We clear silt from culverts, settling basins and reservoirs for water companies. Draining them or sending divers down costs too much, so we want a remote-controlled tracked dredging robot, run from the bank.

1. We need 60 a year, at a works cost of at most 30,000 euros each without the shore equipment.
2. It works in fresh water down to 30 m, sealed to IP68.
3. It loosens settled silt over a path no narrower than its own tracks, and reaches 70 mm below the level it stands on.
4. It sends at least 50 m³/h of silt and water, including 7 m³/h of settled silt, through 50 m of hose. Stones of 20 mm must pass. Our hose fittings screw onto a male R 2 1/2 thread.
5. On firm ground it travels at 2.5 km/h, climbs 30° and crosses ledges 130 mm high. If power fails, it stops and holds on that slope.
6. It carries 300 kg of extra equipment on its hull on level ground.
7. It goes through an opening 700 mm wide and 650 mm high, is no longer than 1.7 m, and weighs no more than 120 kg. We lower it on slings.
8. The site supply is 380 V three-phase. Installed power is 10.4 kW at most.
9. The operator must see the ground being worked and the way back, and must find walls when the water is too cloudy to see through.
10. Whatever the grit wears in the path of the silt must be replaceable on the bank with hand tools.

---

**Getting the silt to the hose**

I start with the flow, because it fixes the pipe and the pump. In a 76.1 x 2 mm tube, with 72.1 mm bore, 50 m³/h runs at 3.4 m/s, which should keep silt moving. A pump on the bank would keep weight off the robot. But 50 m of hose costs about 0.02 x 50/0.072 x 3.4²/19.6 = 8.2 m of head, and a 30 m column of mixture 10 % heavier than water adds 3 m. That is more than the 10 m the atmosphere can push, so the pump goes aboard.

The impeller's vanes reach 142 mm across and turn at 2900 r/min. Their tips run at 21.6 m/s, and 21.6²/19.6 gives about 24 m of head with the outlet shut. The motor gives 18 N m, or 5.5 kW.

Lying across the hull, the pump and motor would take 297 mm from casing floor to motor cap, of the 300 mm between the hull plates, with no room for the suction pipe. I stand it upright. Motor, seals and impeller then lift out through a 220 mm hatch in the deck.

A plain suction slot is the simplest way to collect silt. At 590 x 20 mm, about as wide as the tracks, it would draw at only 1.2 m/s, too slow for packed silt. I use a cross auger in two halves of opposite hand, both feeding inward. The flights measure 249 mm over a 159 mm core, at 96 mm pitch. At 75 r/min the two sweep 2 x 0.0288 m² x 0.096 m x 4500/h = 25 m³/h, so a third full they bring 8 m³/h.

The suction port behind them has a grille of nine 22 mm squares. The channel under the impeller's shroud is 31 mm high, so a round stone that passes the grille passes the pump.

**One drive in four places**

A chain case at the end of the auger would leave an uncut strip in front of one track. I put the auger's drives inside its core, back to back on a strut in the middle. The flights then span 603 mm, against 586 mm over the tracks. The price is a gap of 69 mm between them.

A drive slim enough for the core can also reach from the hull into a track's loop. The cost aim settles it: one sealed barrel, four per robot, 240 a year. Hydraulic motors would be smaller, but they need a power pack and bring litres of oil into reservoirs.

Each barrel holds a 1.1 kW frameless motor, a 20:1 planetary set and a double-row 3207 output bearing. The motor's 7.0 N m at 1500 r/min becomes about 126 N m at 75 r/min after losses. The sprocket takes eleven links of 56 mm per turn, so the robot runs at 46 m/min, or 2.8 km/h. At 98 mm effective radius the two tracks pull 2.6 kN. A 30° slope asks 141 kg x 9.81 x 0.5 = 690 N, plus rolling drag. The track drives also have spring-applied brakes of 8 N m. Through the gears they hold 3.3 kN.

The hull is two 6 mm aluminium side plates, because steel plates of that size would weigh almost three times as much. Roller axles are bolted to the hull plate, and an outer frame ties their free ends together. With the loaded robot, 4.3 kN, spread over eight rollers, each axle carries 541 N at 72 mm from the plate. Round its tapped end that gives 541 x 72/422 = 92 MPa, under half the yield of 304.

**A head that digs and gets out of the way**

The head swings on two pins at the front of the hull, from 10° down to 30° up. That takes the flights 80 mm below the floor and lifts the skids 150 mm clear. Two self-locking screw actuators of 2.5 kN pull on the arms. Their lever is shortest fully down, at 61 mm, so they give 307 N m there. Head, augers and 20 kg of silt come to about 61 kg. Taken all at the auger's axis, that needs 277 N m.

The head is welded from 304 sheet, since it slides and scrapes. Left bare, its 2 mm hood and back wall would wear through, and the whole head would have to be changed. So 1.5 mm sheets are bolted over both. The back wall's sheet shares the screws of the grille, scraper and anodes. The suction stub has a flange under the grille, on the grille's four screws. The hose to the pump and the auger cables pass close to the pivot, so lifting only bends them.

**Keeping 30 m of water out**

At 30 m the pressure is 0.3 MPa. The control housing is an aluminium tube with a 3.5 mm wall, stressed to 0.3 x 149/7 = 6 MPa. The blind cap's 6 mm floor is weaker, at about 1.24 x 0.3 x (66/6)² = 45 MPa, but still far below yield, so sealing matters more than strength. Each drive has a mud seal outside and a lip seal behind it, with oil between. Water in that oil shows a worn outer seal while the motor is still dry. The water pushes the lip seal with 490 N, and a shoulder keeps that off the bearing.

Feeding 4.4 kW of drives at 24 V would take 183 A. I send 540 V DC down the tether, about 10 A, and make 24 V aboard. The pump's inverter stays ashore. The control housing's six kinds of connector cannot be interchanged. Magnesium anodes protect the aluminium beside so much stainless steel.

**Making and building sixty**

At this number, injection moulds and press dies don't pay. Plates, brackets and covers are laser-cut and folded, and sealed housings are turned. Only two pieces are cast: the pump casing in sand, because of its cavity and side nozzle, and the impeller in investment, because of its curved vanes. Both are hardened. Replaceable wear plates face the impeller on both sides. Motors, gear sets, bearings, seals, tracks, actuators, cameras and sonar are bought.

The track drives are bolted to their mount on the belly plate, and the forked hull plates slide over them. Rollers, pump casing, head, idlers and actuators follow, then the deck, outlet and pump motor. Housing, cameras, lamps and covers come next, and the tracks and guards last.

For service, six screws free the pump's motor unit. The lower wear plate then needs three nuts, reached through holes in the belly. The motor's cable has no plug of its own, so the tether pod must be opened and the cable's joints undone before the unit comes away. On the head, the auger halves come off first. The hood's sheets then slide out sideways. With the grille off and the front hose clip loose, the stub pulls forward out of the hose, and with the scraper and anodes off too, the back wall's sheet follows.

**Against the list**

1. Cost: not costed; this must be done before release. The shared drive, the cut and folded sheet and the small outlay on tooling serve it. Sixty a year suits these processes.
2. 30 m and IP68: to be tested under pressure.
3. Path: met at the edges, 603 mm against 586 mm. How well the 69 mm ridge in the middle breaks up is to be tested. Depth: met, 80 mm.
4. Flow: to be tested; I estimate 65 m³/h of mixture. Silt: 8 m³/h if the flights run a third full, to be tested. Stones: met, 22 mm openings. Thread: met.
5. Speed: met, 2.8 km/h with the head lifted. Slope: the pull is there; grip and balance are to be tested. Ledge: the head clears it by 20 mm; the climb is to be tested, and the idlers must be raised if the treads can't hook its edge, 18 mm above their axles. Holding: the brakes suffice, but grip is to be tested.
6. 300 kg: to be load-tested; the axles see 92 MPa when all rollers share the load.
7. Size: met, at 1.50 m long, 628 mm over the lug bolts and 562 mm to the sonar. Mass: missed. The parts add up to about 141 kg, 21 kg over. No single piece can give that back, so the head's steel except its ribs, the four drives and the pump casing must all be lightened before release, and how far strength and wear allow it has to be worked out. If that falls short, could your crew and hoist handle up to 143 kg, which allows for the sheets and thicker ribs that the head still needs and for the sonar's guard? Slings: four lugs are there; their strength under a slanting pull has to be worked out and load-tested.
8. Power: met as rated output, 4 x 1.1 + 5.5 + 0.5 = 10.4 kW. With losses, full load draws over 5.3 + 5.5 = 10.8 kW; does your limit cover that draw? If so, the controller must cap it.
9. Sight: two cameras, four lamps and a sonar are aboard; to be tested in cloudy water.
10. Wear parts: met for the grille, the auger halves, the suction stub and the sheets over the hood and back wall. The pump's wear plates and impeller need the joints in the tether pod remade on the bank; if a test shows that they don't stay dry, the motor's cable needs a plug. The pump casing is bolted in too, but comes out only with the deck off; whether that can be done on the bank is to be tested. How the suction hose and pipe and the discharge pipe come out there has to be worked out. Missed for the auger strut, the strip of hood ahead of it, 62 mm wide, the head's two cheeks and the 8 mm of back wall beside each cheek: they are welded into the head, which must be changed whole. Before release they need wear sheets too, and how to bolt these on past the drives, lids and cables has to be worked out. They come to 0.08 m² of 1.5 mm sheet, or 0.9 kg, which has to be saved as well. The model has none of these changes yet: its head, drives and pump casing are still the heavy ones, and its strut, cheeks and those strips are bare.

Some weak spots stay open. The head must be lifted to travel, turn or climb, because dragging skids eat the pull. Downhill beyond 15° the controller cuts the speed to a third, to keep a stop from pitching the robot forward; whether a third is slow enough has to be worked out. The sonar stands above the protecting hoops, where it has a free view but can be knocked; it needs a guard, which isn't in the model yet. With both augers at peak torque, I expect one small spot on the head's ribs to yield slightly, so their 3 mm sheet must be thickened there or the torque limited before release.

design.py (build123d, millimetres) builds the pieces and their assembly, and ends with product, the parts list, where each made piece names the folder of its shop programs. Its other words: bodies: what moves as one, the first standing still; joins: how the copies of a body hold; joints: a tree, each at 0 in the pose drawn; loops: pins that close a linkage; couples: gears, screws, belts and cables; rolls: how it runs on the floor; cables: drawn only; order: each copy with the way it comes from, and how far; show: about six seconds of the product at work; along: threaded on before the wire is fixed; digs: goes into the ground; carries: the load of its use; yearly: how many are made in a year; spec: the ratings, loads, sizes and flows of such a product; drives: what moves each axis; tools: tool points with their payload. Part 1 of 5:

FILE: design.py
"""Tethered tracked dredging robot: two rubber tracks, a lifting auger head and an upright slurry pump."""

import math
from collections import defaultdict
from contextlib import contextmanager

from build123d import *


LEFT, RIGHT = SIDES = (-1, 1)
HAND = {LEFT: "left", RIGHT: "right"}

# ---- Tracks and hull. Places in side view are (x, z).
LINK_PITCH, LINKS, SPROCKET_TEETH = 56, 37, 11
WHEEL_BASE = (LINKS - SPROCKET_TEETH) * LINK_PITCH / 2
TRACK_W, BELT_T, TREAD_H, WHEEL_R = 130, 12, 10, 90
AXLE_Z = WHEEL_R + BELT_T + TREAD_H
SPROCKET_AT, IDLER_AT = (WHEEL_BASE / 2, AXLE_Z), (-WHEEL_BASE / 2, AXLE_Z)
SPROCKET_T, TOOTH_TIP_R = 8, 104
ROLLER_R, WHEEL_W, HORN_GROOVE_W, ROLLER_GROOVE_H, IDLER_GROOVE_H = 46, 70, 36, 21, 16
ROLLER_HOLE_D, ROLLER_HOLE_R, IDLER_HOLE_D, IDLER_HOLE_R, TENSION_HOLE_D = 14, 33, 42, 48, 24  # they save weight
AXLE_SHOULDER, WHEEL_SEAL_Z, WHEEL_SEAL_T = 15, 27.5, 7  # from the middle of a wheel
BOLT_X = 176
ROLLER_Z, STAY_Z = AXLE_Z - WHEEL_R + ROLLER_R, AXLE_Z + WHEEL_R - ROLLER_R
ROLLERS_AT = [(BOLT_X * k / 3, ROLLER_Z) for k in (-3, -1, 1, 3)]
STAYS_AT = [(-BOLT_X, STAY_Z), (BOLT_X, STAY_Z)]
HULL_Y, HULL_T, HULL_X, HULL_LOW, HULL_TOP = 150, 6, 450, 42, 252
HULL_OUT = HULL_Y + HULL_T
FRAME_Y, FRAME_T = 284, 6
IDLER_TRAVEL, TENSION_X, TENSION_BAR, JACK_OFFSET, JACK_L, TENSION_SCREW_OFFSET = (-12, 30), -230, (20, 40), 46, 160, 12
AXLE_D, CLIP_GROOVE_W, CLIP_GROOVE_H, CLIP_T = 16.97, 1.1, 0.385, 1  # for DIN 471 17 x 1
COLLAR_D, COLLAR_T, COLLAR_SCREWS = 146, 8, (66, (100, 145, 190, 235))  # radius and angles
TENSION_SCREWS_AT = [(TENSION_X, AXLE_Z + k * TENSION_SCREW_OFFSET) for k in (-1, 1)]
MUD_WINDOWS = [(-105, 115, 170, 46), (140, 115, 240, 46), (56, 180, 120, 46), (-103, 182, 106, 46), (-305, 190, 210, 66), (250, 180, 100, 50), (245, 228, 250, 20)]
GUIDE_T, GUIDE_PLAY = 12, 0.3
CROSS_BAR_AT, CROSS_BAR_W = (407, 228), 25
BELLY_X, BELLY_T, BELLY_SCREWS_AT = (-345, 290), 3, [(-320, ROLLER_Z), (262, ROLLER_Z)]
BELLY_NOTCH_X, BELLY_NOTCH_W = -110, 110  # the suction hose sinks into it
MOUNT_T, MOUNT_SCREWS = 10, [(x, 0) for x in (245, 262, 279)]
GUARD_Y, GUARD_T, GUARD_H = 298, 3, 170
GUARD_SLOT_AT, GUARD_SLOT = (40, 123), (372, 20)
GUARD_HOLES_AT = [(-220, 149), (220, 149), (241, 58)]
BLIND_T, BLIND_SCREWS_AT = 2, [(0, 147), (-120, 103), (120, 103)]
LUG_X, LUG_T, LUG_EYE_Z, LUG_SCREWS_AT = 288, 6, 232, [(-24, 153), (24, 153), (0, 117)]
BACKING_T = GUARD_Y - FRAME_Y - FRAME_T
ANODE_D, ANODE_L, MOUNT_ANODE_AT = 36, 30, (405, 192)

# ---- Sealed drive, one size for tracks and augers. Stations run from its mounting face outward.
DRIVE_D, DRIVE_FLANGE_D, DRIVE_FLANGE_T, DRIVE_BOLT_R, DRIVE_WALL, WAIST_Z = 112, 138, 10, 62, 4, (110, 148)
CAP_T, SPIGOT_L, GLAND_FLAT, GLAND_Z, CAP_SINK = 22, 9, 66, 11, 12
CAP_SCREW_TURN, MOUNT_BOLT_TURN, LEAD_R, LEAD_WAY_D, CROSS_WAY_D, CROSS_WAY_END = 22.5, 67.5, 41, 10, 11, 10
DOWEL_D, DOWEL_PLAY, MOUNT_DOWEL_L, CAP_DOWEL_H, REDUCER_DOWEL_L = 8, 0.1, 30, 12, 18
REDUCER_DOWEL_PLAY = 0.2  # the housing's bore centres the reducer, and its dowels only take the torque
ENCODER_Z, ENCODER_D, SHAFT_END_Z = 6, 24, 16
SPRING_ROOM, BOND_PLAY = 2, 0.03  # behind a motor's floating bearing, and in its bonded inner ring
BRAKE_Z, BRAKE_L, BRAKE_D, BRAKE_BOLT_R, BRAKE_SINK = CAP_T + SPIGOT_L, 20, 76, 32, 4
STATOR_D, AIR_GAP_D, WINDING_L, STACK_Z, STACK_L, ROTOR_BORE = 100, 62, 7, 60, 37, 25
STACK_D, SHRINK, SHOULDER_D = STATOR_D - 0.08, 0.09, 96  # a stator is shrunk into its seat, down to a shoulder
STATOR_SEAT = STACK_D - SHRINK
WALL_Z, REDUCER_Z, REDUCER_L, REDUCER_D, REDUCER_DOWEL_R, RATIO = 104, 116, 51, 90, 35, 20
SUN_HEX, SUN_PILOT_D, SUN_SOCKET_L, SPLINE, SPLINE_L, CHIP_ROOM = 10, 10.2, 12, (6, 21, 25, 5), 22, 3  # the spline is ISO 14, 6 x 21 x 25
SPLINE_RELIEF_D, SPLINE_RELIEF_L = 26, 5  # the broach runs out into it
NOSE_Z, NOSE_FLANGE_T, NOSE_BOLT_R, NOSE_NECK_D, NOSE_NECK_END, NOSE_D, NOSE_END = 175, 8, 50.5, 84, 196, 92, 218
LIP_SEAL, MUD_SEAL, SEAL_ROOM_D, SEAL_ROOM_Z, NOSE_PLUG_Z = (42, 62, 7), (65, 85, 12), 76, 203.5, 202
MAIN_BEARING_Z, OUTPUT_START, OUTPUT_HOLLOW_Z = 168, 163, 201
SEAL_SHOULDER_D, SEAL_SHOULDER_T = 52, 2  # between the bearing and the lip seal
SPLINE_FLOOR = OUTPUT_START + SPLINE_L + SPLINE_RELIEF_L + 1
HUB_Z, HUB_FACE, HUB_D, HUB_BOLT_R, PILOT_D, PILOT_L = 206, 219, MUD_SEAL[0], 25, 28, 4
HUB_THREAD_L, HUB_HOLE_L, HAND_PIN_SINK = 10, 12, 6  # all blind, for oil lies behind the hub
HAND_PIN, HAND_PIN_R, HAND_PIN_TURN = (5, 12), 27, 22  # lets an auger half on at its own side only
ROTOR_KEY, BRAKE_KEY_Z = (5, 5, 12), 41
RING_GROOVE_W, RING_GROOVE_H, RING_CORD = 4, 2.3, 3
CONTACT_AT, CONTACT_GROOVE_W, CONTACT_GROOVE_H, CONTACT_COIL, CONTACT_WIRE, CONTACT_SPIGOT_L = 9.5, 2.6, 1.8, 2.1, 0.25, 13  # an earth contact on the dry side of an O-ring
GASKET_T, GASKET_FITTED = 2, 1.6  # every flat gasket, free and squeezed
EARTH_R, EARTH_TURN = 43, 55
CAP_POCKET_D, CAP_POCKET_H, CAP_POCKET_R = 30, 14, 38
DRIVE_Y = MOUNT_T / 2
TRACK_Y = DRIVE_Y + HUB_FACE + SPROCKET_T / 2
BEARINGS = {"6002": (15, 32, 9), "6003": (17, 35, 10), "6205": (25, 52, 15), "3207": (35, 72, 27)}
SLIDING, SEAT_GRIP = 0.06, 0.01  # play of a spigot or pin, and grip of a seat or journal on its bearing
MAIN_BEARING_END = MAIN_BEARING_Z + BEARINGS["3207"][2]
SEAL_Z = MAIN_BEARING_END + SEAL_SHOULDER_T

# ---- Head and auger
AUGER_AT, AUGER_END, CORE_START, CORE_D, CORE_WALL, DISC_T = (-750, 126), 305, 32, 159, 2, 8
FLIGHT_W, FLIGHT_T, FLIGHT_PITCH, FLIGHT_TURNS, FLIGHT_START, FLIGHT_END_TURN = 45, 3, 96, 2.75, 36, -20
FLIGHT_R = (CORE_D + FLIGHT_W) / 2
PADDLE_TURN, FLUSH_D, FLUSH_Y, FLUSH_TURN = 160, 20, 210, 93  # the core floods through strainers, and is hosed out through their holes
STRUT_T, STRUT_W, SKIN_T, STRUT_FRONT_R, STRUT_FRONT_TURN, STRUT_FLOOR_Z = 8, 56, 2, 72, 157, 140
GLAND_TURN, DRUM_GAP_TURN, GLAND_SLOT_W, GLAND_SLOT_R = 25, 20, 26, 96
STRUT_VENT_AT, STRUT_VENT, STRUT_VENT_TURN = (6, 114), (20, 5), 62  # from the auger's axis
LID_T, LID_TONGUE, LID_SCREWS = 2, (110, 40), [(103, -12), (103, 12)]
CORE_SEAL_W, CORE_SEAL_H, CORE_RING_BORE, CORE_RING_T = 8, 6.5, 137, 2  # for a V-ring VL 140
HOOD_R, HOOD_T, HOOD_W, HOOD_LIP_TURN = 155, 2, 624, 123.5
WALL_X, WALL_T, WALL_LOW, WALL_TOP, WALL_LEDGE_X, WALL_END_X = -575, 2, 12, 200, -622, -551
HEAD_Y, CHEEK_T, SKID_T, SKID_SCREWS_AT = 305, 3, 6, [(-614, 24), (-588, 24)]
RIB_Y, RIB_T, RIB_FOOT_Z = 119, 3, 38
RIB_NECK_AT, RIB_NECK_R = (-520, 220), 40  # the rib's back, where it takes the augers' torque round the top of the wall
ARM_FLANGE_T, ARM_FLANGE_Y, ARM_ROOT_W, ARM_TIP_W, ARM_BEAM_W, ARM_CORNER_R, ARM_TAIL = 4, 133, 74, 30, 43, 52, 24
WALL_ANODES_AT = [(side * 200, 120) for side in SIDES]
CROSS_PLATE_X, CROSS_PLATE_TOP, CROSS_PLATE_SLOTS = -737, 345, (-85, 0, 85)
PIPE_D, PIPE_WALL, ELBOW_R, SUCTION_Z = 76.1, 2, 76, 90  # ISO 2037 tube
STUB_END_X, SUCTION_START_X, CUFF_L, HOSE_WALL = -525, -45, 32, 5
GRILLE_T, GRILLE_SCREWS = 3, [(y, SUCTION_Z + z) for y in (-56, 56) for z in (-28, 28)]
GRILLE_MESH, GRILLE_PITCH = 22, 25
WEAR_T, WALL_SHEET_W, STUB_FLANGE_T = 1.5, 588, 2  # wear sheets are bolted over the hood and the back wall
HOOD_SHEET_Y, HOOD_SHEET_W, HOOD_SCREW_ROW, HOOD_SCREW_TURNS = 171, 280, 100, (45, 110)
SCRAPER_T, SCRAPER_STRIP_T, SCRAPER_W, SCRAPER_SCREWS = 6, 2, 580, [(y, 26) for y in (-260, -156, -52, 52, 156, 260)]
SCRAPER_GAP = 3  # its edge stands above the soles of the skids
WALL_WINDOW_Z, WALL_WINDOW = 169, (38, 36, 10)  # passes a motor plug
PIVOT_AT, PIVOT_D, PIVOT_PLAY, BUSH_D, BOSS_D, BOSS_Y, BOSS_L = (-285, 108), 25, 0.3, 31, 42, 114, 32
LIFT_RANGE = (-10, 30)  # fully up, the skids stand 150 high
ROD_SHAFT_AT, BASE_SHAFT_AT, LIFT_SHAFT_D, ACTUATOR_Y, EYE_W = (-475, 148), (-70, 236), 20, 100, 24
ACTUATOR_L, ACTUATOR_ROD_L = 320, 200
ACTUATOR_LIMITS = (-57, 13)  # its limit switches open at 31 deg of lift, before the ribs meet the deck's rim

# ---- Pump. Heights are from the floor.
PUMP_X, PUMP_TURN = 75, -10.5
CRADLE_Z, CRADLE_T, CRADLE_X, CRADLE_SCREWS_AT = 137, 4, (-45, 158), [(-25, 165), (138, 165)]
CRADLE_LIP_W, CRADLE_LIP_H = 270, 20  # stiffens the rear edge
NECK_D, NECK_H, EAR_R, EAR_TURNS, EAR_HOLE_D = 146, 5, 119, (60, 165, 245), 7
CASING_Z, CASING_TOP, CASING_R, CAVITY_R, CAVITY_Z, CAVITY_TOP, MOUTH_D = CRADLE_Z + CRADLE_T, 240, 108, 101, 154, 226, 160
NOZZLE_Z, NOZZLE_Y, NOZZLE_FACE, NOZZLE_FLANGE, NOZZLE_BOLTS, CAST_DRAFT = 190, -63, 124, 98, 74, 1.5
BORE_D = PIPE_D - 2 * PIPE_WALL
FLANGE_T, LINER_D, LINER_T, LINER_BOLT_R, LINER_STUD = 5, 150, 8, 64, (6, 30)
LINER_SEAT_Z = CAVITY_Z - GASKET_FITTED
INLET_RING, INLET_GROOVE_D, INLET_FLANGE_D, INLET_LOBE_W = (76, 5), 89, 104, 22  # the cradle's hole is the groove of this O-ring
MOUTH_LEAD_IN, MOUTH_LEAD_ANGLE = 2, 30  # for the seal plate's O-ring
IMPELLER_D, VANE_Z, SHROUD_Z, SHROUD_T, VANES, VANE_T, IMPELLER_HUB = 146, 163, 193, 6, 3, 6, (181, 205)
SEAL_PLATE_D, SEAL_PLATE_T, SEAL_PLATE_BOLT_R = 212, 12, 97
BACK_LINER_Z, BACK_LINER_T, BACK_LINER_BOLT_R = 224, 5, 68
OIL_D, OIL_STEP_Z, OIL_PLUG_Z, OIL_WAY_D = 94, 248, 245, 4.1
OIL_DOME_D, OIL_DOME_Z, SEAL_BOSS_D, SEAL_BOSS_Z, DOME_WALL = 84, 263, 60, 255, 4  # the upper seal's faces lie at the foot of the boss
OIL_PIPE_D, OIL_PIPE_WALL, OIL_PIPE_RUN, OIL_PIPE_RISE, OIL_PIPE_BEND_R, OIL_PIPE_SINK = 4, 0.5, 14, 13, 6, 5
PUMP_ANODE_R, PUMP_ANODE_TURN = 88, 30
MOTOR_Z, MOTOR_L, PUMP_STACK_Z, PUMP_STACK_L = CASING_TOP + SEAL_PLATE_T, 164, 286, 100
MOTOR_D, MOTOR_FLANGE_T = 110, 10
PUMP_SEAL_D, PUMP_SEAL_L, UPPER_SEAL_Z = 45, 21, 241
LOWER_SEAL_Z = IMPELLER_HUB[1]  # in tandem: both seals have their seat on top, so that the water's pressure shuts them
LOWER_SEAT_Z, SEAT_LIP_D, SEAT_DEPTH, SEAT_BOSS_D = LOWER_SEAL_Z + PUMP_SEAL_L, 39, 7, 55
SEAL_WASHER, SEAL_CLIP_T, SEAL_CLIP_GROOVE_D, SEAL_CLIP_GROOVE_W = (25, 35, 2), 1.2, 23.9, 1.3  # under the upper seal's spring; the groove is that of DIN 471, 25 x 1.2
SEAL_CLIP_Z = UPPER_SEAL_Z - SEAL_WASHER[2] - SEAL_CLIP_T
PUMP_BEARING_Z, PUMP_NOSE_D, PUMP_KEY, PUMP_KEY_Z = 265, 19.97, (6, 6, 20), 194
PUMP_BEARING_END = PUMP_BEARING_Z + BEARINGS["6205"][2]
PUMP_CLIP_T, PUMP_CLIP_GROOVE_D, PUMP_CLIP_GROOVE_W, BEARING_BOSS_D, BEARING_BOSS_TOP = 2, 55, 2.15, 62, 284  # the groove is that of DIN 472, 52 x 2
STUD_D, STUD_L, STUD_RELIEF = 10, 19, 3
OUTLET_Z, OUTLET_FLANGE_D, OUTLET_BOLT_R, NIPPLE_L = 352, 108, 47, 36
RISER_L = OUTLET_Z - NOZZLE_Z - ELBOW_R
RISER_OUT = NOZZLE_FACE + GASKET_FITTED + FLANGE_T + ELBOW_R
RISER_AT = (Pos(PUMP_X, 0) * Rot(0, 0, PUMP_TURN) * Pos(RISER_OUT, NOZZLE_Y)).position
STAY_T, STAY_SCREWS = 4, [(174, RISER_AT.Y + k * 14) for k in (-1, 1)]

# ---- Tether boom. Places are (along it from the riser, above its underside).
BOOM_Z, BOOM_SLOPE, BOOM_T, BOOM_W = 292, 18, 2, 100
POD_AT, POD_D, POD_L = (147, 64), 66, 110
POD_BORE, POD_CAP_T, POD_BOLT_R, POD_THREAD, POD_THREAD_L = 48.5, 16, 28.7, 50, 18
POD_PORTS = {"pump": (16, 10.5, (-15, 0)), "feed": (20, 12.5, (14, 0))}  # thread, bore behind it and place, with room for a socket round each gland
POD_FLAT, POD_FLAT_Z, POD_FLAT_L, POD_FLAT_TURN = 31, 73, 22, 45  # the test plug's seat
BOOM_DRAINS, BOOM_DRAIN_W = [(100, 80), (220, 136)], 62  # middle and length
SADDLE_T, SADDLE_SCREWS = 12, [(202, 54), (238, 54)]

# ---- Deck and body
DECK_Z, DECK_T, RIM_D, RIM_WALL, RIM_BEND_R = 296, 4, 32, 2, 64
DECK_TOP, RIM_Z = DECK_Z + DECK_T, DECK_Z - RIM_D / 2
RIM_CORNERS = [(200, 140), (100, 224), (-310, 224), (-428, 130)]
HOOP_D, HOOP_WALL, HOOP_BEND_R, HOOP_FOOT, HOOP_SLOPE, HOOP_TOP, HOOP_REAR_X = 25, 2, 60, (-497, 204), 61, 507, 136
HOOP_Y = HULL_OUT - HOOP_D / 2
LEG_T, FRONT_LEG_SCREWS_AT, REAR_LEG_SCREWS_AT = 6, [(-437, 238), (-415, 238)], [(52, 240), (78, 240)]
COVER_T, COVER_Y, COVER_CREASE_Z, COVER_LEAN, COVER_SCREWS_X, COVER_SCREW_Z = 2, 222, 398, 48, (-258, 47), 316
COVER_HOLE_AT, COVER_HOLE_D = (-212, 339), 5
TAB_W, TAB_T, TOP_SCREWS_X, TOP_SCREW_Z = 30, 6, (-235, 28), 479
FRONT_TAB_X, FRONT_SLOPE, FRONT_SCREW_Y, FRONT_SCREW_UP = -416, 65, 99, 12
ROOF_BARS_X, ROOF_BAR, ROOF_SCREW_Y, ROOF_X = (-265, -58), (25, 6), 116, (-298, -20)
HATCH_D = SEAL_PLATE_D + 8  # the pump's motor and impeller lift out through the deck, between the hoops
CAMERA_AT, CAMERA_D, CAMERA_W, CAMERA_DIP, CAMERA_CHEEK_T, CAMERA_PLAY, TILT_RANGE = (-366, 416), 76, 136, 23, 4, 2, (0, 28)
VISOR_OUT, VISOR_DROP, VISOR_L, CHIN_DIP = 58.5, 28.5, 92, 37  # from the camera's axis
COWL_STUDS, CAMERA_SHELF_T = [(-36, 76), (36, 76)], 4
LAMP_Y, STAND_Y, STAND_T, STAND_X, STAND_SCREW, STAND_TOP = 250, 186, 4, -330, (12, 163), 430
FRONT_LAMPS_AT, REAR_LAMP_AT = {LEFT: (-367, 411), RIGHT: (-367, 403)}, (HOOP_REAR_X, 403)
BLOCK, BLOCK_AT, BLOCK_SCREW_AT = (40, 20), (-388, 378), (-377, 378)
YOKE_T, YOKE_DROP, YOKE_BACK, LAMP_SCREW_PITCH = 5, 22, 48, 22
SMALL_LAMP = dict(d=80, rim=102, body=76, face=87, glass=78, bolt_r=45.5, flat=39, holes=(12, 34, 56), leds=[(0, 1), (20, 6)])
LARGE_LAMP = dict(d=116, rim=116, body=50, face=84, glass=92, bolt_r=52.5, flat=57, holes=(10, 32), leds=[(11, 3), (29, 9)])
LAMP_SLOTS, LAMP_SLOT_W, LAMP_SLOT_L, LAMP_SLOT_R, FLUTE_L, FLUTE_R, CROWN_SCREWS_Z = 24, 8, 40, 51, 27, 59.5, (8, 36)
GLASS_T, BEZEL_LIP = 5, 2.8
CAN_END_X, CAN_Y, CAN_Z, CAN_L, CAN_D, CAN_BORE, CAN_CAP_T, CAN_BOLT_R = -105, 100, 383, 180, 158, 142, 10, 75
CAN_COLLAR, CAN_WALL, CAN_FLOOR, CAN_FOOT_T, CAN_FOOT_SCREWS = 20, 3.5, 12, 3, (24, 20)
SOCKET_R, EARTH_AT = 57, (-32, 20)
BLIND_FLOOR, ANODE_BOSS_D, ANODE_BOSS_L, TEST_PLUG_AT = 6, 16, 12, (0, 42)
# Each kind of line has a connector that fits no other: thread, hexagon, plug's length and what it is sold as
CONNECTORS = {"Feed": (24, 34, 30, "hybrid, 3 poles 1000 V 25 A and 11 signal poles"), "Track": (16, 22, 30, "hybrid, key A, 4 poles 1000 V 10 A and 4 signal poles"),
              "Auger": (16, 22, 30, "hybrid, key B, 4 poles 1000 V 10 A and 2 signal poles"), "Actuator": (10, 14, 24, "5 poles, 60 V 5 A"),
              "Lamp": (10, 14, 24, "2 poles, 60 V 5 A"), "Signal": (10, 14, 24, "4 poles, 60 V 2 A")}
SOCKET_TURNS = {"left auger": ("Auger", -36), "right auger": ("Auger", -72), "left track": ("Track", -108), "right track": ("Track", -144), "left actuator": ("Actuator", -5), "sensor": ("Signal", 22),
                "left lamps": ("Lamp", 49), "sonar": ("Signal", 76), "front camera": ("Signal", 104), "rear camera": ("Signal", 131), "right lamps": ("Lamp", 158), "right actuator": ("Actuator", 185)}
TRAY_LOW, TRAY_TOP, TRAY_W, TRAY_L, SHOE_H = -3, 5, 122, 150, 32  # heights are from the housing's axis
TRAY_NECK, TRAY_NECK_R, TRAY_LUG_W, TRAY_LUG_T, TRAY_SCREWS = 14, 6.5, 18, 5, [(-31, -10), (31, -10)]
HEAT_PAD = (140, 30, GASKET_T)
SHOE_R, TRAY_END = CAN_BORE / 2 - GASKET_FITTED, TRAY_L / 2 + TRAY_NECK
BOARD_W, BOARD_L, BOARD_T, BOARD_RISE = 110, 140, 1.6, 25
BOARD_SCREWS = [(x, y) for x in (-49, 49) for y in (-64, 64)]
SERVO, SERVOS_X, SERVO_Y, SERVO_SCREW_Y = (22, 88, 44), (-36, -12, 12, 36), 30, 20
SUPPLY, SUPPLY_Y, SUPPLY_SCREWS = (117, 61, 13), -26, [(x, y) for x in (-53, 53) for y in (-25, 25)]  # a full brick
REAR_CAMERA_Y, REAR_CAMERA_SCREW, REAR_CAMERA_DROP = 88, 12, 32
SONAR_Y, SONAR_D, SONAR_L, SONAR_SCREW = -70, 56, 50, 15
SENSOR_X, SENSOR_D, SENSOR_L, SENSOR_SCREWS = -370, 76, 60, [(0, -25), (0, 25)]

# ---- Fasteners, all stainless: pitch, clearance hole, socket key; then head or nut sizes by standard.
# Screws in tapped holes and clinch nuts go in with medium thread locker; through bolts have lock nuts.
# The locker also seals stainless threads in aluminium, and their heads are bedded in jointing compound. No wet screw carries the earth.
THREAD = {3: (0.5, 3.4, 2.5), 4: (0.7, 4.5, 3), 5: (0.8, 5.5, 4), 6: (1, 6.6, 5), 8: (1.25, 9, 6), 10: (1.5, 11, 8), 12: (1.5, 13, 10), 16: (1.5, 17, 14), 20: (1.5, 21, 17), 24: (1.5, 25, 19)}
CAP_HEAD = {3: 5.5, 4: 7, 5: 8.5, 6: 10, 8: 13, 10: 16}
BUTTON_HEAD = {4: (7.6, 2.2, 2.5), 5: (9.5, 2.75, 3), 6: (10.5, 3.3, 4), 8: (14, 4.4, 5), 10: (17.5, 5.5, 6)}
HEXAGON = {4: (7, 2.8, 3.2, 5), 6: (10, 4, 5.2, 7), 8: (13, 5.3, 6.8, 9.2), 10: (16, 6.4, 8.4, 11.4)}  # across flats, head, nut, lock nut
CLINCH_HOLE_D = 8.7
WASHER = {8: (8.4, 16, 1.6), 10: (10.5, 20, 2)}
SLOT_WASHER, CONTACT_WASHER = (10.5, 25, 4), (4.3, 7, 0.5)
BASE = (Align.CENTER, Align.CENTER, Align.MIN)


# ======== Features that many pieces share

def sin(angle):
    return math.sin(math.radians(angle))


def cos(angle):
    return math.cos(math.radians(angle))


def polar(radius, angle, centre=(0, 0)):
    return centre[0] + radius * cos(angle), centre[1] + radius * sin(angle)


def ring(radius, count, turn=0):
    return [polar(radius, turn + 360 * k / count) for k in range(count)]


def level(z):
    return Plane.XY.offset(z)


def rounded_path(corners, closed=True):
    """Lines through corners (x, y) or (x, y, radius), in the plane z = 0."""
    runs = []
    for k, (x, y, *radius) in enumerate(corners):
        here = Vector(x, y)
        if not radius:
            runs.append([here])
            continue
        a, b = ((Vector(*corners[j % len(corners)][:2]) - here).normalized() for j in (k - 1, k + 1))
        half, r = a.get_angle(b) / 2, radius[0]
        runs.append([here + a * (r * cos(half) / sin(half)), here + (a + b).normalized() * (r / sin(half) - r), here + b * (r * cos(half) / sin(half))])
    edges = []
    for run, following in zip(runs, runs[1:] + runs[:closed]):
        if len(run) == 3:
            edges.append(Edge.make_three_point_arc(*run))
        if (following[0] - run[-1]).length > 1e-6:
            edges.append(Edge.make_line(run[-1], following[0]))
    return Wire(edges)


class Outline(BaseSketchObject):
    """A polygon through corners (x, y), rounded where a corner is (x, y, radius)."""

    def __init__(self, *corners, mode=Mode.ADD):
        face = Face(rounded_path(corners))
        super().__init__(face if face.normal_at().Z > 0 else -face, align=None, mode=mode)


def half_section(*corners):
    """The sketch of a turned piece: corners (diameter, z), chamfered where a corner is (diameter, z, chamfer)."""
    spots, points = [Vector(d / 2, z) for d, z, *_ in corners], []
    for k, (here, corner) in enumerate(zip(spots, corners)):
        points += [here + (spots[j % len(spots)] - here).normalized() * corner[2] for j in (k - 1, k + 1)] if len(corner) > 2 else [here]
    return Plane.XZ * Face(Wire.make_polygon(points))


def groove(d, z, width, depth):
    """Corners of a groove in the diameter d, from z on."""
    return (d, z), (d - 2 * depth, z), (d - 2 * depth, z + width), (d, z + width)


def ring_groove(d, middle):
    return groove(d, middle - RING_GROOVE_W / 2, RING_GROOVE_W, RING_GROOVE_H)


def contact_groove(d, shoulder):
    return groove(d, shoulder + CONTACT_AT - CONTACT_GROOVE_W / 2, CONTACT_GROOVE_W, CONTACT_GROOVE_H)


class Tapped(BasePartObject):
    """A blind tapped hole, down from each place; the tap drill goes on for two pitches and ends in its point."""

    def __init__(self, size, depth):
        pitch = THREAD[size][0]
        core, floor = size - pitch, -depth - 2 * pitch
        section = half_section((0, 0), (size, 0), (size, -depth), (core, -depth), (core, floor), (0, floor - 0.18 * core))
        super().__init__(Solid.revolve(section, 360, Axis.Z), mode=Mode.SUBTRACT)


class Holes(BaseSketchObject):
    """Round holes of one diameter in a sketch."""

    def __init__(self, d, spots):
        super().__init__(Compound([Pos(*spot) * Face(Wire.make_circle(d / 2)) for spot in spots]), align=None, mode=Mode.SUBTRACT)


def bearing_seat(name):
    return BEARINGS[name][1] - SEAT_GRIP


def journal(name):
    return BEARINGS[name][0] + SEAT_GRIP


def clip_groove(z):
    return groove(AXLE_D, z, CLIP_GROOVE_W, CLIP_GROOVE_H)


def clear(size):
    return THREAD[size][1]


def bend(plane, at, heading, width, angle, t, radius=None):
    """A bend in the sheet that lies on plane: it starts at "at", runs out toward "heading" and folds up by angle.
    Gives the bend's solid and the plane of the flange after it, whose y runs outward."""
    start = Plane(plane.location * Location((*at, 0), (0, 0, heading - 90)))
    middle = t + (radius or t) if angle > 0 else -(radius or t)
    hinge = Axis(start.from_local_coords((0, 0, middle)), start.x_dir * math.copysign(1, angle))
    edge = Face(Wire.make_polygon([start.from_local_coords((x, 0, z)) for x, z in ((-width / 2, 0), (width / 2, 0), (width / 2, t), (-width / 2, t))]))
    return Solid.revolve(edge, abs(angle), hinge), Plane(start.location * Location((0, 0, middle), (angle, 0, 0)) * Pos(0, 0, -middle))


def flange(width, length, corner):
    """Corners of a plain flange that starts at a bend."""
    return (-width / 2, 0), (width / 2, 0), (width / 2, length, corner), (-width / 2, length, corner)


def keyway(key, d, z):
    """The pocket of a DIN 6885 A key in a shaft of diameter d, on its +x side."""
    width, height, length = key
    return Solid.extrude(Plane.YZ.offset(d / 2 - key_depth(key)) * Face(rounded_path([(x * width / 2, z + y * length / 2, width / 2) for x, y in ((-1, -1), (1, -1), (1, 1), (-1, 1))])), (height, 0, 0))


def key_depth(key):
    return {5: 3, 6: 3.5, 8: 4}[key[0]]


def keyed_bore(d, key, count=1):
    """The sketch of a hub's bore with its first keyway toward +x."""
    with BuildSketch() as bore:
        Circle(d / 2)
        with PolarLocations(0, count):
            Rectangle(d / 2 - key_depth(key) + key[1] + 0.3, key[0], align=(Align.MIN, Align.CENTER))
    return bore.sketch


def tube(d, wall, length):
    with BuildPart() as piece:
        with BuildSketch():
            Circle(d / 2)
            Circle(d / 2 - wall, mode=Mode.SUBTRACT)
        extrude(amount=length)
    return piece.part


def bent_tube(d, wall, path):
    with BuildPart() as piece:
        with BuildSketch(Plane(path @ 0, z_dir=path % 0)):
            Circle(d / 2)
            Circle(d / 2 - wall, mode=Mode.SUBTRACT)
        sweep(path=path)
    return piece.part


# ======== Hull and running gear

def collar_screws(centre=(0, 0)):
    return [polar(COLLAR_SCREWS[0], turn, centre) for turn in COLLAR_SCREWS[1]]


def idler_slot():
    """Forward to tension the track, back to take it off."""
    return SlotCenterPoint((IDLER_AT[0] + sum(IDLER_TRAVEL) / 2, AXLE_Z), (IDLER_AT[0] + IDLER_TRAVEL[1], AXLE_Z), clear(10), mode=Mode.SUBTRACT)


def make_hull_plate():
    """Forked at the rear, so that a track drive slides out once its collar is off."""
    x, fork = SPROCKET_AT[0], DRIVE_D / 2 + 1
    with BuildPart() as plate:
        with BuildSketch():
            Outline((-HULL_X, HULL_TOP, 6), (-HULL_X, 72, 20), (-420, HULL_LOW, 20), (x + 30, HULL_LOW, 6), (x + 30, AXLE_Z - fork, 6), (x - fork, AXLE_Z - fork, fork),
                    (x - fork, AXLE_Z + fork, fork), (HULL_X, AXLE_Z + fork, 12), (HULL_X, HULL_TOP, 12))
            Holes(clear(6), collar_screws(SPROCKET_AT))
            Holes(16, [PIVOT_AT])
            Holes(clear(10), [*ROLLERS_AT, *STAYS_AT, CROSS_BAR_AT, BASE_SHAFT_AT])
            Holes(clear(8), [*TENSION_SCREWS_AT, *BELLY_SCREWS_AT, *CRADLE_SCREWS_AT, *FRONT_LEG_SCREWS_AT, *REAR_LEG_SCREWS_AT])
            idler_slot()
            for x, z, length, high in MUD_WINDOWS:
                with Locations((x, z)):
                    SlotOverall(length, high, mode=Mode.SUBTRACT)
        extrude(amount=HULL_T)
    return plate.part


def make_drive_collar():
    """Finds its place on the drive's housing, is then bolted to the hull plate, and takes the sprocket's radial load."""
    with BuildPart() as collar:
        revolve(half_section((DRIVE_D + SLIDING, 0), (COLLAR_D, 0, 0.5), (COLLAR_D, COLLAR_T, 0.5), (DRIVE_D + SLIDING, COLLAR_T, 1)), Axis.Z)
        with Locations(*collar_screws()):
            Hole(clear(6) / 2)
    return collar.part


def make_belly_plate():
    length, middle, half = BELLY_X[1] - BELLY_X[0], sum(BELLY_X) / 2, HULL_Y - 2 * BELLY_T
    with BuildPart() as plate:
        with BuildSketch():
            with Locations((middle, 0)):
                Rectangle(length, 2 * half)
            Holes(clear(5), MOUNT_SCREWS)
            SlotCenterPoint((BELLY_X[0], 0), (BELLY_NOTCH_X - BELLY_NOTCH_W / 2, 0), BELLY_NOTCH_W, mode=Mode.SUBTRACT)
            with Locations((30, 0)), GridLocations(140, 202, 3, 2):  # drains
                SlotOverall(120, 54, mode=Mode.SUBTRACT)
            with Locations((PUMP_X, 0)):  # for a socket on the nuts of the pump's liner
                Holes(24, LINER_STUDS)
        extrude(amount=BELLY_T)
        for side in SIDES:
            fold, wall = bend(Plane.XY, (middle, side * half), side * 90, length, 90, BELLY_T)
            add(fold)
            with BuildSketch(wall):
                Outline(*flange(length, 35, 6))
                for size, spots in ((10, ROLLERS_AT), (8, BELLY_SCREWS_AT)):
                    Holes(clear(size), [(side * (x - middle), z - HULL_LOW - 2 * BELLY_T) for x, z in spots])
            extrude(amount=BELLY_T)
    return plate.part


MOUNT_DOWELS = ring(DRIVE_BOLT_R, 2, 90)


def drive_holes(at, gland_turn):
    """In the plate between two drives: each has four tapped holes of its own, and both share two dowels."""
    for d, spots in ((6, ring(DRIVE_BOLT_R, 8, gland_turn + MOUNT_BOLT_TURN)), (DOWEL_D, ring(DRIVE_BOLT_R, 2, gland_turn + 90))):
        Holes(d, [(at[0] + u, at[1] + v) for u, v in spots])


def make_drive_mount():
    """Both track drives bolt to it back to back; the cross bar passes through it and takes their torque."""
    low, front = HULL_LOW + BELLY_T, MOUNT_SCREWS[0][0] - 10
    with BuildPart() as mount:
        with BuildSketch():
            Outline((front, low), (437, low, 36), (437, 150, 60), (430, HULL_TOP - 2, 10), (384, HULL_TOP - 2, 10), (372, 190, 30), (304, 164, 40), (284, low + 26, 20), (front, low + 20, 6))
            Holes(96, [SPROCKET_AT])
            Holes(6, [MOUNT_ANODE_AT])
            drive_holes(SPROCKET_AT, 90)
            with Locations(CROSS_BAR_AT):
                Rectangle(CROSS_BAR_W + 0.3, CROSS_BAR_W + 0.3, mode=Mode.SUBTRACT)
        extrude(amount=MOUNT_T)
        with Locations(*[Location((x, low, MOUNT_T / 2), (90, 0, 0)) for x, _ in MOUNT_SCREWS]):
            Tapped(5, 14)
    return mount.part


def both_ends(end, start=0):
    return Locations(Location((0, 0, end)), Location((0, 0, start), (180, 0, 0)))


EYE_BOLT_Y = 60


def make_cross_bar():
    with BuildPart() as bar:
        Box(CROSS_BAR_W, CROSS_BAR_W, 2 * HULL_Y, align=BASE)
        with both_ends(2 * HULL_Y):
            Tapped(10, 22)
        with Locations(Location((0, CROSS_BAR_W / 2, HULL_Y - EYE_BOLT_Y), (-90, 0, 0))):  # tether anchor
            Hole(10 / 2)
    return bar.part


def make_outer_frame():
    """It steps down right behind the tension bar, so that a spanner reaches the jack screws and their nuts."""
    step_x = TENSION_X + TENSION_BAR[0] / 2 + 1
    with BuildPart() as frame:
        with BuildSketch():
            Outline((-398, 132, 15), (-398, 92, 15), (-290, 92, 30), (-225, 50, 30), (BOLT_X + 18, 50, 15), (BOLT_X + 18, 86, 15), (step_x, 86, 10), (step_x, 138, 8), (-340, 138, 30))
            Holes(clear(10), ROLLERS_AT)
            Holes(clear(8), TENSION_SCREWS_AT)
            Holes(20, [(-LUG_X, LUG_SCREWS_AT[2][1])])  # room for the lug's nut
            idler_slot()
        extrude(amount=FRAME_T)
    return frame.part


AXLE_L, WHEEL_AT = FRAME_Y - HULL_OUT, TRACK_Y - HULL_OUT
BEARING_FACE = AXLE_SHOULDER + BEARINGS["6003"][2]
AXLE_GROOVES, STAY_GROOVE = (WHEEL_AT - BEARING_FACE - CLIP_GROOVE_W, WHEEL_AT + BEARING_FACE), WHEEL_AT + GUIDE_T / 2 + GUIDE_PLAY


def axle(start):
    a, b, end = WHEEL_AT - AXLE_SHOULDER, WHEEL_AT + AXLE_SHOULDER, AXLE_L - start
    with BuildPart() as piece:
        revolve(half_section((0, start), (AXLE_D, start, 0.5), *clip_groove(AXLE_GROOVES[0]), (AXLE_D, a), (20, a), (20, b), (AXLE_D, b), *clip_groove(AXLE_GROOVES[1]), (AXLE_D, end, 0.5), (0, end)), Axis.Z)
        with both_ends(end, start):
            Tapped(10, 20)
    return piece.part


def make_wheel_axle():
    return axle(0)


def make_idler_axle():
    """Shorter by a thick washer at each end, which spreads the clamp over both sides of the slot."""
    return axle(SLOT_WASHER[2])


def wheel_section(radius, groove_h):
    """Two treads that straddle the track's horns, and at each end a seat for a 6003 bearing and one of 35 H8 (DIN 3760) for the seal outside it."""
    half, d, mouth = WHEEL_W / 2, 2 * radius, BEARINGS["6003"][1]
    bore = [(mouth, half, 0.5), (mouth, WHEEL_SEAL_Z), (mouth - 0.1, BEARING_FACE), (mouth - 0.1, AXLE_SHOULDER), (29, AXLE_SHOULDER)]
    return half_section((d, -half, 2), *groove(d, -HORN_GROOVE_W / 2, HORN_GROOVE_W, groove_h), (d, half, 2), *bore, *[(across, -z, *edge) for across, z, *edge in bore[::-1]])


def make_road_roller():
    with BuildPart() as roller:
        revolve(wheel_section(ROLLER_R, ROLLER_GROOVE_H), Axis.Z)
        with PolarLocations(ROLLER_HOLE_R, 6):
            Hole(ROLLER_HOLE_D / 2)
    return roller.part


def make_idler():
    with BuildPart() as idler:
        revolve(wheel_section(WHEEL_R, IDLER_GROOVE_H), Axis.Z)
        with PolarLocations(IDLER_HOLE_R, 6):
            Hole(IDLER_HOLE_D / 2)
    return idler.part


def make_tension_bar():
    with BuildPart() as bar:
        Box(*TENSION_BAR, AXLE_L, align=BASE)
        with both_ends(AXLE_L), GridLocations(0, 2 * TENSION_SCREW_OFFSET, 1, 2):
            Tapped(8, 16)
        for d, offset in ((8, JACK_OFFSET), (TENSION_HOLE_D, JACK_OFFSET / 3)):
            with Locations(*[Location((0, 0, WHEEL_AT + k * offset), (0, 90, 0)) for k in (-1, 1)]):
                Hole(d / 2)
    return bar.part


def make_guard_stay():
    length, shoulder = GUARD_Y - BACKING_T - HULL_OUT, WHEEL_AT - GUIDE_T / 2
    with BuildPart() as stay:
        revolve(half_section((0, 0), (22, 0, 0.5), (22, shoulder), (AXLE_D, shoulder), *clip_groove(STAY_GROOVE), (AXLE_D, length, 0.5), (0, length)), Axis.Z)
        with both_ends(length):
            Tapped(10, 24)
    return stay.part


def make_lug_backing():
    """Behind the guard: it leads the pull on a lifting lug into a stay and a roller axle"""
    with BuildPart() as backing:
        with BuildSketch():
            Outline((161, 142, 10), (212, 142, 4), (214, 155, 4), (241, 155, 10), (241, 89, 20), (161, 84, 14), (161, 53, 14), (205, 53, 20), (299, 102, 16), (330, 152, 14), (300, 176, 30), (215, 184, 60), (161, 176, 14))
            Holes(clear(10), [STAYS_AT[-1], ROLLERS_AT[-1]])
            Holes(clear(8), [(LUG_X + x, z) for x, z in LUG_SCREWS_AT])
        extrude(amount=BACKING_T)
    return backing.part


def make_track_guide():
    """Carries the upper run, between its two rows of horns."""
    top = AXLE_Z + WHEEL_R
    with BuildPart() as guide:
        with BuildSketch():
            Outline((-215, top, 30), (-240, top - 18, 6), (-195, 140, 15), (-155, 140, 15), (-120, top - 28, 30),
                    (120, top - 28, 30), (155, 140, 15), (195, 140, 15), (240, top - 18, 6), (215, top, 30))
            Holes(17 + GUIDE_PLAY, STAYS_AT)
        extrude(amount=GUIDE_T)
    return guide.part


def make_sprocket():
    step, corners = 360 / SPROCKET_TEETH, []
    for k in range(SPROCKET_TEETH):
        for offset, radius, corner in ((-8, WHEEL_R, 3), (-3.4, TOOTH_TIP_R, 3), (3.4, TOOTH_TIP_R, 3), (8, WHEEL_R, 3), (step / 2, WHEEL_R, 60)):
            corners.append((*polar(radius, 90 + k * step + offset), corner))
    with BuildPart() as sprocket:
        with BuildSketch():
            Outline(*corners)
            Holes(PILOT_D + 0.2, [(0, 0)])
            Holes(clear(8), ring(HUB_BOLT_R, 6))
            with PolarLocations(0, 6):
                Outline((42, -12, 6), (70, -29, 8), (79, 0, 50), (70, 29, 8), (42, 12, 6), mode=Mode.SUBTRACT)
        extrude(amount=SPROCKET_T)
    return sprocket.part


def links(offset):
    """A place for each link of the track, offset links on from the top of the sprocket; x points out of the loop."""
    bow, places = SPROCKET_TEETH * LINK_PITCH / 2, []
    for k in range(LINKS):
        half, run = divmod((k + offset) * LINK_PITCH, bow + WHEEL_BASE)
        places.append(Rot(0, 0, 180 * half) * Location((WHEEL_BASE / 2 - max(run - bow, 0), 0, 0), (0, 0, 90 - 180 * min(run / bow, 1))))
    return places


def make_rubber_track():
    """Bought: the sprocket's teeth enter the windows and bear on the steel bars moulded in between them."""
    outer = WHEEL_R + BELT_T
    with BuildPart() as lugs:
        with BuildSketch(Plane.YZ.offset(outer - 3)):
            for k in (-1, 1):
                Outline((-19, k * 11), (3, k * 11), (19, k * TRACK_W / 2), (-11, k * TRACK_W / 2))
        extrude(amount=TREAD_H + 3)
        with Locations((WHEEL_R - 5, 0, -12), (WHEEL_R - 5, 0, 12)):
            Box(16, 16, 8)
    with BuildPart() as track:
        with BuildSketch():
            SlotCenterToCenter(WHEEL_BASE, 2 * outer)
            SlotCenterToCenter(WHEEL_BASE, 2 * WHEEL_R, mode=Mode.SUBTRACT)
        extrude(amount=TRACK_W / 2, both=True)
        with Locations(*links(0)), Locations((WHEEL_R + BELT_T / 2, 0, 0)):
            Box(2 * BELT_T, 36, 15, mode=Mode.SUBTRACT)
        with Locations(*links(0.5)):
            add(lugs.part)
    return track.part


def make_guard():
    with BuildPart() as guard:
        with BuildSketch():
            with Locations((0, AXLE_Z)):
                SlotCenterToCenter(WHEEL_BASE, GUARD_H)
            with Locations(GUARD_SLOT_AT):
                RectangleRounded(*GUARD_SLOT, 2, mode=Mode.SUBTRACT)
            Holes(clear(10), [*STAYS_AT, ROLLERS_AT[0], ROLLERS_AT[-1]])
            Holes(clear(8), GUARD_HOLES_AT + [(k * LUG_X + x, z) for k in (-1, 1) for x, z in LUG_SCREWS_AT])
            Holes(clear(4), BLIND_SCREWS_AT)
        extrude(amount=GUARD_T)
    return guard.part


def make_slot_blind():
    """Black sheet behind the guard's slot: it keeps stones out of the running gear."""
    with BuildPart() as blind:
        with BuildSketch():
            Outline((-155, 95, 5), (235, 95, 5), (235, 140, 5), (25, 140, 5), (12, 156, 5), (-12, 156, 5), (-25, 140, 5), (-155, 140, 5))
            Holes(clear(4), BLIND_SCREWS_AT)
        extrude(amount=BLIND_T)
    return blind.part


def make_lifting_lug():
    with BuildPart() as lug:
        with BuildSketch():
            Outline((0, 88, 14), (39, 149, 14), (21, LUG_EYE_Z + 22, 20), (-21, LUG_EYE_Z + 22, 20), (-39, 149, 14))
            with Locations((0, LUG_EYE_Z - 1)):
                SlotOverall(32, 24, rotation=90, mode=Mode.SUBTRACT)
            Holes(clear(8), LUG_SCREWS_AT)
        extrude(amount=LUG_T)
    return lug.part

# ======== Sealed drive

def make_motor_cap():
    """Carries the encoder, the brake and the earth lug; the rear bearing floats in it on a wave spring. The cable enters through the flat on its rim."""
    top, spigot, seat, floor = CAP_T + SPIGOT_L, STATOR_D - SLIDING, BEARINGS["6002"][1] + 0.02, CAP_T - SPRING_ROOM
    with BuildPart() as cap:
        revolve(half_section((0, 0), (DRIVE_FLANGE_D, 0, 1), (DRIVE_FLANGE_D, CAP_T, 0.5), (spigot, CAP_T), *ring_groove(spigot, CAP_T + 4), (spigot, top, 1),
                             (seat, top, 0.5), (seat, floor), (ENCODER_D, floor), (ENCODER_D, ENCODER_Z), (0, ENCODER_Z)), Axis.Z)
        with Locations((GLAND_FLAT, 0, 0)):
            Box(10, 60, CAP_T, align=(Align.MIN, Align.CENTER, Align.MIN), mode=Mode.SUBTRACT)
        with Locations(Location((GLAND_FLAT, 0, GLAND_Z), (0, 90, 0))):
            Tapped(16, 10)
            Cylinder(CROSS_WAY_D / 2, GLAND_FLAT - CROSS_WAY_END, align=(Align.CENTER, Align.CENTER, Align.MAX), mode=Mode.SUBTRACT)
        with Locations((LEAD_R, 0, GLAND_Z)):  # way for the winding's leads
            Cylinder(LEAD_WAY_D / 2, top, align=BASE, mode=Mode.SUBTRACT)
        with PolarLocations(DRIVE_BOLT_R, 4, MOUNT_BOLT_TURN):
            Hole(clear(6) / 2)
        with Locations(*MOUNT_DOWELS):
            Cylinder((DOWEL_D + DOWEL_PLAY) / 2, CAP_DOWEL_H, align=BASE, mode=Mode.SUBTRACT)
        with PolarLocations(CAP_POCKET_R, 6, 45, 270, endpoint=True):
            Cylinder(CAP_POCKET_D / 2, CAP_POCKET_H, align=BASE, mode=Mode.SUBTRACT)
        with Locations(Rot(180, 0, 0)), PolarLocations(DRIVE_BOLT_R, 4, -CAP_SCREW_TURN):
            CounterBoreHole(clear(6) / 2, 5.5, CAP_SINK, CAP_T)
        with Locations((0, 0, top)), Locations(*ring(BRAKE_BOLT_R, 3, 60), polar(EARTH_R, EARTH_TURN)):
            Tapped(4, 11)
    return cap.part


REDUCER_DOWELS = ring(REDUCER_DOWEL_R, 4, 45)


def make_drive_housing():
    """The stator's seat is masked from the anodising, so that the stator earths the housing."""
    flange_top, stack_end, seat = CAP_T + DRIVE_FLANGE_T, STACK_Z + STACK_L, bearing_seat("6003")
    motor, gears = STATOR_D + 2 * DRIVE_WALL, REDUCER_D + 2 * DRIVE_WALL
    with BuildPart() as housing:
        revolve(half_section((STATOR_D, CAP_T, 1), (DRIVE_FLANGE_D, CAP_T, 0.5), (DRIVE_FLANGE_D, flange_top, 0.5), (motor, flange_top),
                             (motor, WAIST_Z[0]), (gears, WAIST_Z[0]), (gears, WAIST_Z[1]), (DRIVE_D, WAIST_Z[1]), (DRIVE_D, NOSE_Z, 0.5),
                             (REDUCER_D, NOSE_Z, 1), (REDUCER_D, REDUCER_Z), (29, REDUCER_Z), (29, WALL_Z + 10), (seat, WALL_Z + 10), (seat, WALL_Z, 0.5),
                             (SHOULDER_D, WALL_Z), (SHOULDER_D, stack_end), (STATOR_SEAT, stack_end), (STATOR_SEAT, STACK_Z), (STATOR_D, STACK_Z - 2)), Axis.Z)
        with BuildSketch(level(CAP_T)):
            with PolarLocations(DRIVE_BOLT_R, 4, MOUNT_BOLT_TURN):
                Circle(clear(6) / 2)
            with PolarLocations(DRIVE_BOLT_R, 4, CAP_SCREW_TURN):
                Circle(6 / 2)
        extrude(amount=DRIVE_FLANGE_T, mode=Mode.SUBTRACT)
        with Locations((0, 0, WALL_Z)), Locations(*REDUCER_DOWELS):
            Cylinder(DOWEL_D / 2, REDUCER_Z - WALL_Z, align=BASE, mode=Mode.SUBTRACT)
        with Locations((0, 0, NOSE_Z)), PolarLocations(NOSE_BOLT_R, 6):
            Tapped(5, 13)
    return housing.part


NOSE_PORTS = [Location((0, side * NOSE_D / 2, NOSE_PLUG_Z), (-side * 90, 0, 0)) for side in SIDES]


def make_drive_nose():
    """The double-row bearing goes in from the inner end, the lip seal and the mud seal from the outer. Its spigot keeps the reducer on its dowels.
    A shoulder between the bearing and the lip seal takes the water's pressure on the seal.
    The room between the seals is filled with oil through two plugs; water at the lower one shows that the mud seal is worn, while the motor is still dry."""
    start, top, spigot = REDUCER_Z + REDUCER_L, NOSE_Z + NOSE_FLANGE_T, REDUCER_D - SLIDING
    seat, inner, outer = bearing_seat("3207"), LIP_SEAL[1], MUD_SEAL[1]
    with BuildPart() as nose:
        revolve(half_section((seat, start, 0.5), (spigot, start, 0.8), *ring_groove(spigot, start + 4.5), (spigot, NOSE_Z), (DRIVE_D, NOSE_Z, 0.5), (DRIVE_D, top, 1),
                             (NOSE_NECK_D, top), (NOSE_NECK_D, NOSE_NECK_END), (NOSE_D, NOSE_NECK_END), (NOSE_D, NOSE_END, 1), (outer, NOSE_END, 0.8), (outer, HUB_Z),
                             (SEAL_ROOM_D, HUB_Z), (SEAL_ROOM_D, SEAL_ROOM_Z), (inner, SEAL_ROOM_Z, 0.5), (inner, SEAL_Z),
                             (SEAL_SHOULDER_D, SEAL_Z), (SEAL_SHOULDER_D, MAIN_BEARING_END), (seat, MAIN_BEARING_END)), Axis.Z)
        with PolarLocations(NOSE_BOLT_R, 6):
            Cylinder(clear(5) / 2, top, align=BASE, mode=Mode.SUBTRACT)
        with Locations(*NOSE_PORTS):
            Tapped(6, 7.5)
    return nose.part


def spline(play=0):
    """The sketch of a straight-sided spline, with its first tooth toward +x."""
    teeth, minor, major, width = SPLINE
    with BuildSketch() as section:
        Circle((minor - play) / 2)
        with PolarLocations(0, teeth):
            Rectangle((major - play) / 2, width - play, align=(Align.MIN, Align.CENTER))
    return section.sketch


def make_output_shaft(stock=0):
    """The lip seal's track is hardened and then ground, with the bearing's journal; until then stock stands on both."""
    top, seat, track = HUB_FACE + PILOT_L, journal("3207") + 2 * stock, LIP_SEAL[0] + 2 * stock
    relief = groove(SPLINE[1], OUTPUT_START + SPLINE_L, SPLINE_RELIEF_L, (SPLINE[1] - SPLINE_RELIEF_D) / 2)
    with BuildPart() as shaft:
        revolve(half_section((0, SPLINE_FLOOR), (SPLINE[1], SPLINE_FLOOR), *relief[::-1], (SPLINE[1], OUTPUT_START, 0.5),
                             (seat, OUTPUT_START, 0.5 + stock), *groove(seat, MAIN_BEARING_Z - 1.6, 1.6, 1 + stock), (seat, MAIN_BEARING_END), (track, MAIN_BEARING_END, 1 + stock), (track, HUB_Z),
                             (HUB_D, HUB_Z, 1), (HUB_D, HUB_FACE, 0.5), (PILOT_D, HUB_FACE), (PILOT_D, top, 0.5), (22, top), (22, OUTPUT_HOLLOW_Z), (0, OUTPUT_HOLLOW_Z - 4)), Axis.Z)
        extrude(level(OUTPUT_START) * spline(), amount=SPLINE_L, mode=Mode.SUBTRACT)
        with Locations((0, 0, HUB_FACE)):
            with PolarLocations(HUB_BOLT_R, 6):
                Hole(8 / 2, HUB_THREAD_L)
                Hole(6.8 / 2, HUB_HOLE_L)
            with Locations(*[polar(HAND_PIN_R, side * HAND_PIN_TURN) for side in SIDES]):
                Hole(HAND_PIN[0] / 2, HAND_PIN_SINK)
                Hole(HAND_PIN[0] / 2 - 0.1, HAND_PIN_SINK + 1)
    return shaft.part


def make_rotor_shaft():
    """Austenitic, so that it leaves the field of the encoder's magnet free. The reducer's sun plugs into its front end."""
    stack_end, seat, rear, front = STACK_Z + STACK_L, ROTOR_BORE - SLIDING, BEARINGS["6002"][0] - BOND_PLAY, journal("6003")
    floor = REDUCER_Z - SUN_SOCKET_L - CHIP_ROOM
    with BuildPart() as shaft:
        revolve(half_section((0, SHAFT_END_Z + 3), (6.1, SHAFT_END_Z + 3), (6.1, SHAFT_END_Z), (rear, SHAFT_END_Z, 0.5), (rear, BRAKE_Z), (18, BRAKE_Z, 0.3), (18, STACK_Z - 2), (seat, STACK_Z - 2, 0.8),
                             (seat, stack_end), (29, stack_end), (29, stack_end + 4), (21, stack_end + 4), (21, WALL_Z), (front, WALL_Z), (front, REDUCER_Z, 0.5),
                             (SUN_PILOT_D, REDUCER_Z, 0.5), (SUN_PILOT_D, floor), (0, floor)), Axis.Z)
        with BuildSketch(level(REDUCER_Z)):
            RegularPolygon(SUN_HEX / 2, 6, major_radius=False)
        extrude(amount=-SUN_SOCKET_L, mode=Mode.SUBTRACT)
        add(keyway(ROTOR_KEY, 18, BRAKE_KEY_Z), mode=Mode.SUBTRACT)
    return shaft.part


def stator(length):
    """Bought: the stack from z = 0, with its potted end windings."""
    with BuildPart() as piece:
        revolve(half_section((AIR_GAP_D, 0), (66, 0), (66, 1 - WINDING_L, 2), (94, 1 - WINDING_L, 2), (94, 0), (STACK_D, 0), (STACK_D, length), (94, length),
                             (94, length + WINDING_L - 1, 2), (66, length + WINDING_L - 1, 2), (66, length), (AIR_GAP_D, length)), Axis.Z)
    return piece.part


def rotor(length):
    return tube(AIR_GAP_D - 1, (AIR_GAP_D - 1 - ROTOR_BORE) / 2, length)


def make_brake_body():
    with BuildPart() as brake:
        revolve(half_section((34, 0), (BRAKE_D, 0), (BRAKE_D, BRAKE_L, 1), (34, BRAKE_L), (34, 17), (54, 17), (54, 12), (34, 12)), Axis.Z)
        with Locations((0, 0, BRAKE_L)), PolarLocations(BRAKE_BOLT_R, 3, 60):
            CounterBoreHole(clear(4) / 2, 4, BRAKE_SINK, BRAKE_L)
    return brake.part


def make_brake_disc():
    with BuildPart() as disc:
        revolve(half_section((0, 2), (30, 2), (30, 12.1), (53, 12.1), (53, 16.9), (30, 16.9), (30, 19), (0, 19)), Axis.Z)
        extrude(keyed_bore(18, ROTOR_KEY), amount=BRAKE_L, mode=Mode.SUBTRACT)
    return disc.part


# The reducer is a gear set without bearings of its own: module 1, sun 20 in a ring of 80, then sun 26 in a ring of 78.
# Its input is a hexagon shank on the first sun, its output a splined stub on the second carrier.
SUN_TOP = 18


def make_reducer_case():
    with BuildPart() as case:
        revolve(half_section((22.4, 0), (REDUCER_D - SLIDING, 0, 0.5), (REDUCER_D - SLIDING, REDUCER_L), (71.9, REDUCER_L), (71.9, MAIN_BEARING_Z - REDUCER_Z), (62, MAIN_BEARING_Z - REDUCER_Z),
                             (62, REDUCER_L), (56.2, REDUCER_L), (56.2, SUN_TOP), (22.4, SUN_TOP)), Axis.Z)
        with Locations(*REDUCER_DOWELS):
            Cylinder((DOWEL_D + REDUCER_DOWEL_PLAY) / 2, WALL_Z + REDUCER_DOWEL_L - REDUCER_Z + 1, align=BASE, mode=Mode.SUBTRACT)
    return case.part


def make_reducer_sun():
    with BuildPart() as sun:
        revolve(half_section((0, 0.2), (22, 0.2), (22, SUN_TOP), (0, SUN_TOP)), Axis.Z)
        with BuildSketch(level(0.2)):
            RegularPolygon((SUN_HEX - SLIDING) / 2, 6, major_radius=False)
        extrude(amount=0.5 - SUN_SOCKET_L)
    return sun.part


def make_reducer_carrier():
    top = OUTPUT_START - REDUCER_Z - 0.2
    with BuildPart() as carrier:
        revolve(half_section((0, SUN_TOP + 0.2), (56, SUN_TOP + 0.2), (56, top), (0, top)), Axis.Z)
        extrude(level(top) * spline(SLIDING), amount=SPLINE_L - 0.5)
    return carrier.part


def make_wave_spring():
    """Bought: one turn with a gap and three waves, drawn 0.2 into the bearing that it presses."""
    t, swing = 0.4, SPRING_ROOM + 0.2 - 0.4
    with BuildPart() as spring:
        for turn in range(15, 346, 15):
            with BuildSketch(Plane.XZ.rotated((0, 0, turn))), Locations((14.2, t / 2 + swing * (1 + cos(3 * turn)) / 2)):
                Rectangle(3.2, t)
        loft(ruled=True)
    return spring.part


def make_encoder():
    with BuildPart() as encoder:
        Cylinder(ENCODER_D / 2 - 0.05, 7, align=BASE)
        Box(6, 6, 8.5, align=BASE)
    return encoder.part


# ======== Head and auger

HOOD_END_TURN = math.degrees(math.asin((WALL_TOP - AUGER_AT[1]) / (HOOD_R - HOOD_T)))
WALL_BACK = WALL_X + WALL_T


def hood_screws(*rows):
    """Places on the auger's axis that face the screws of the hood's wear sheets; rows are distances along it."""
    return Locations(*[frame((0, 0, row), (cos(turn), sin(turn), 0), (0, 0, 1)) for row in rows for turn in HOOD_SCREW_TURNS])
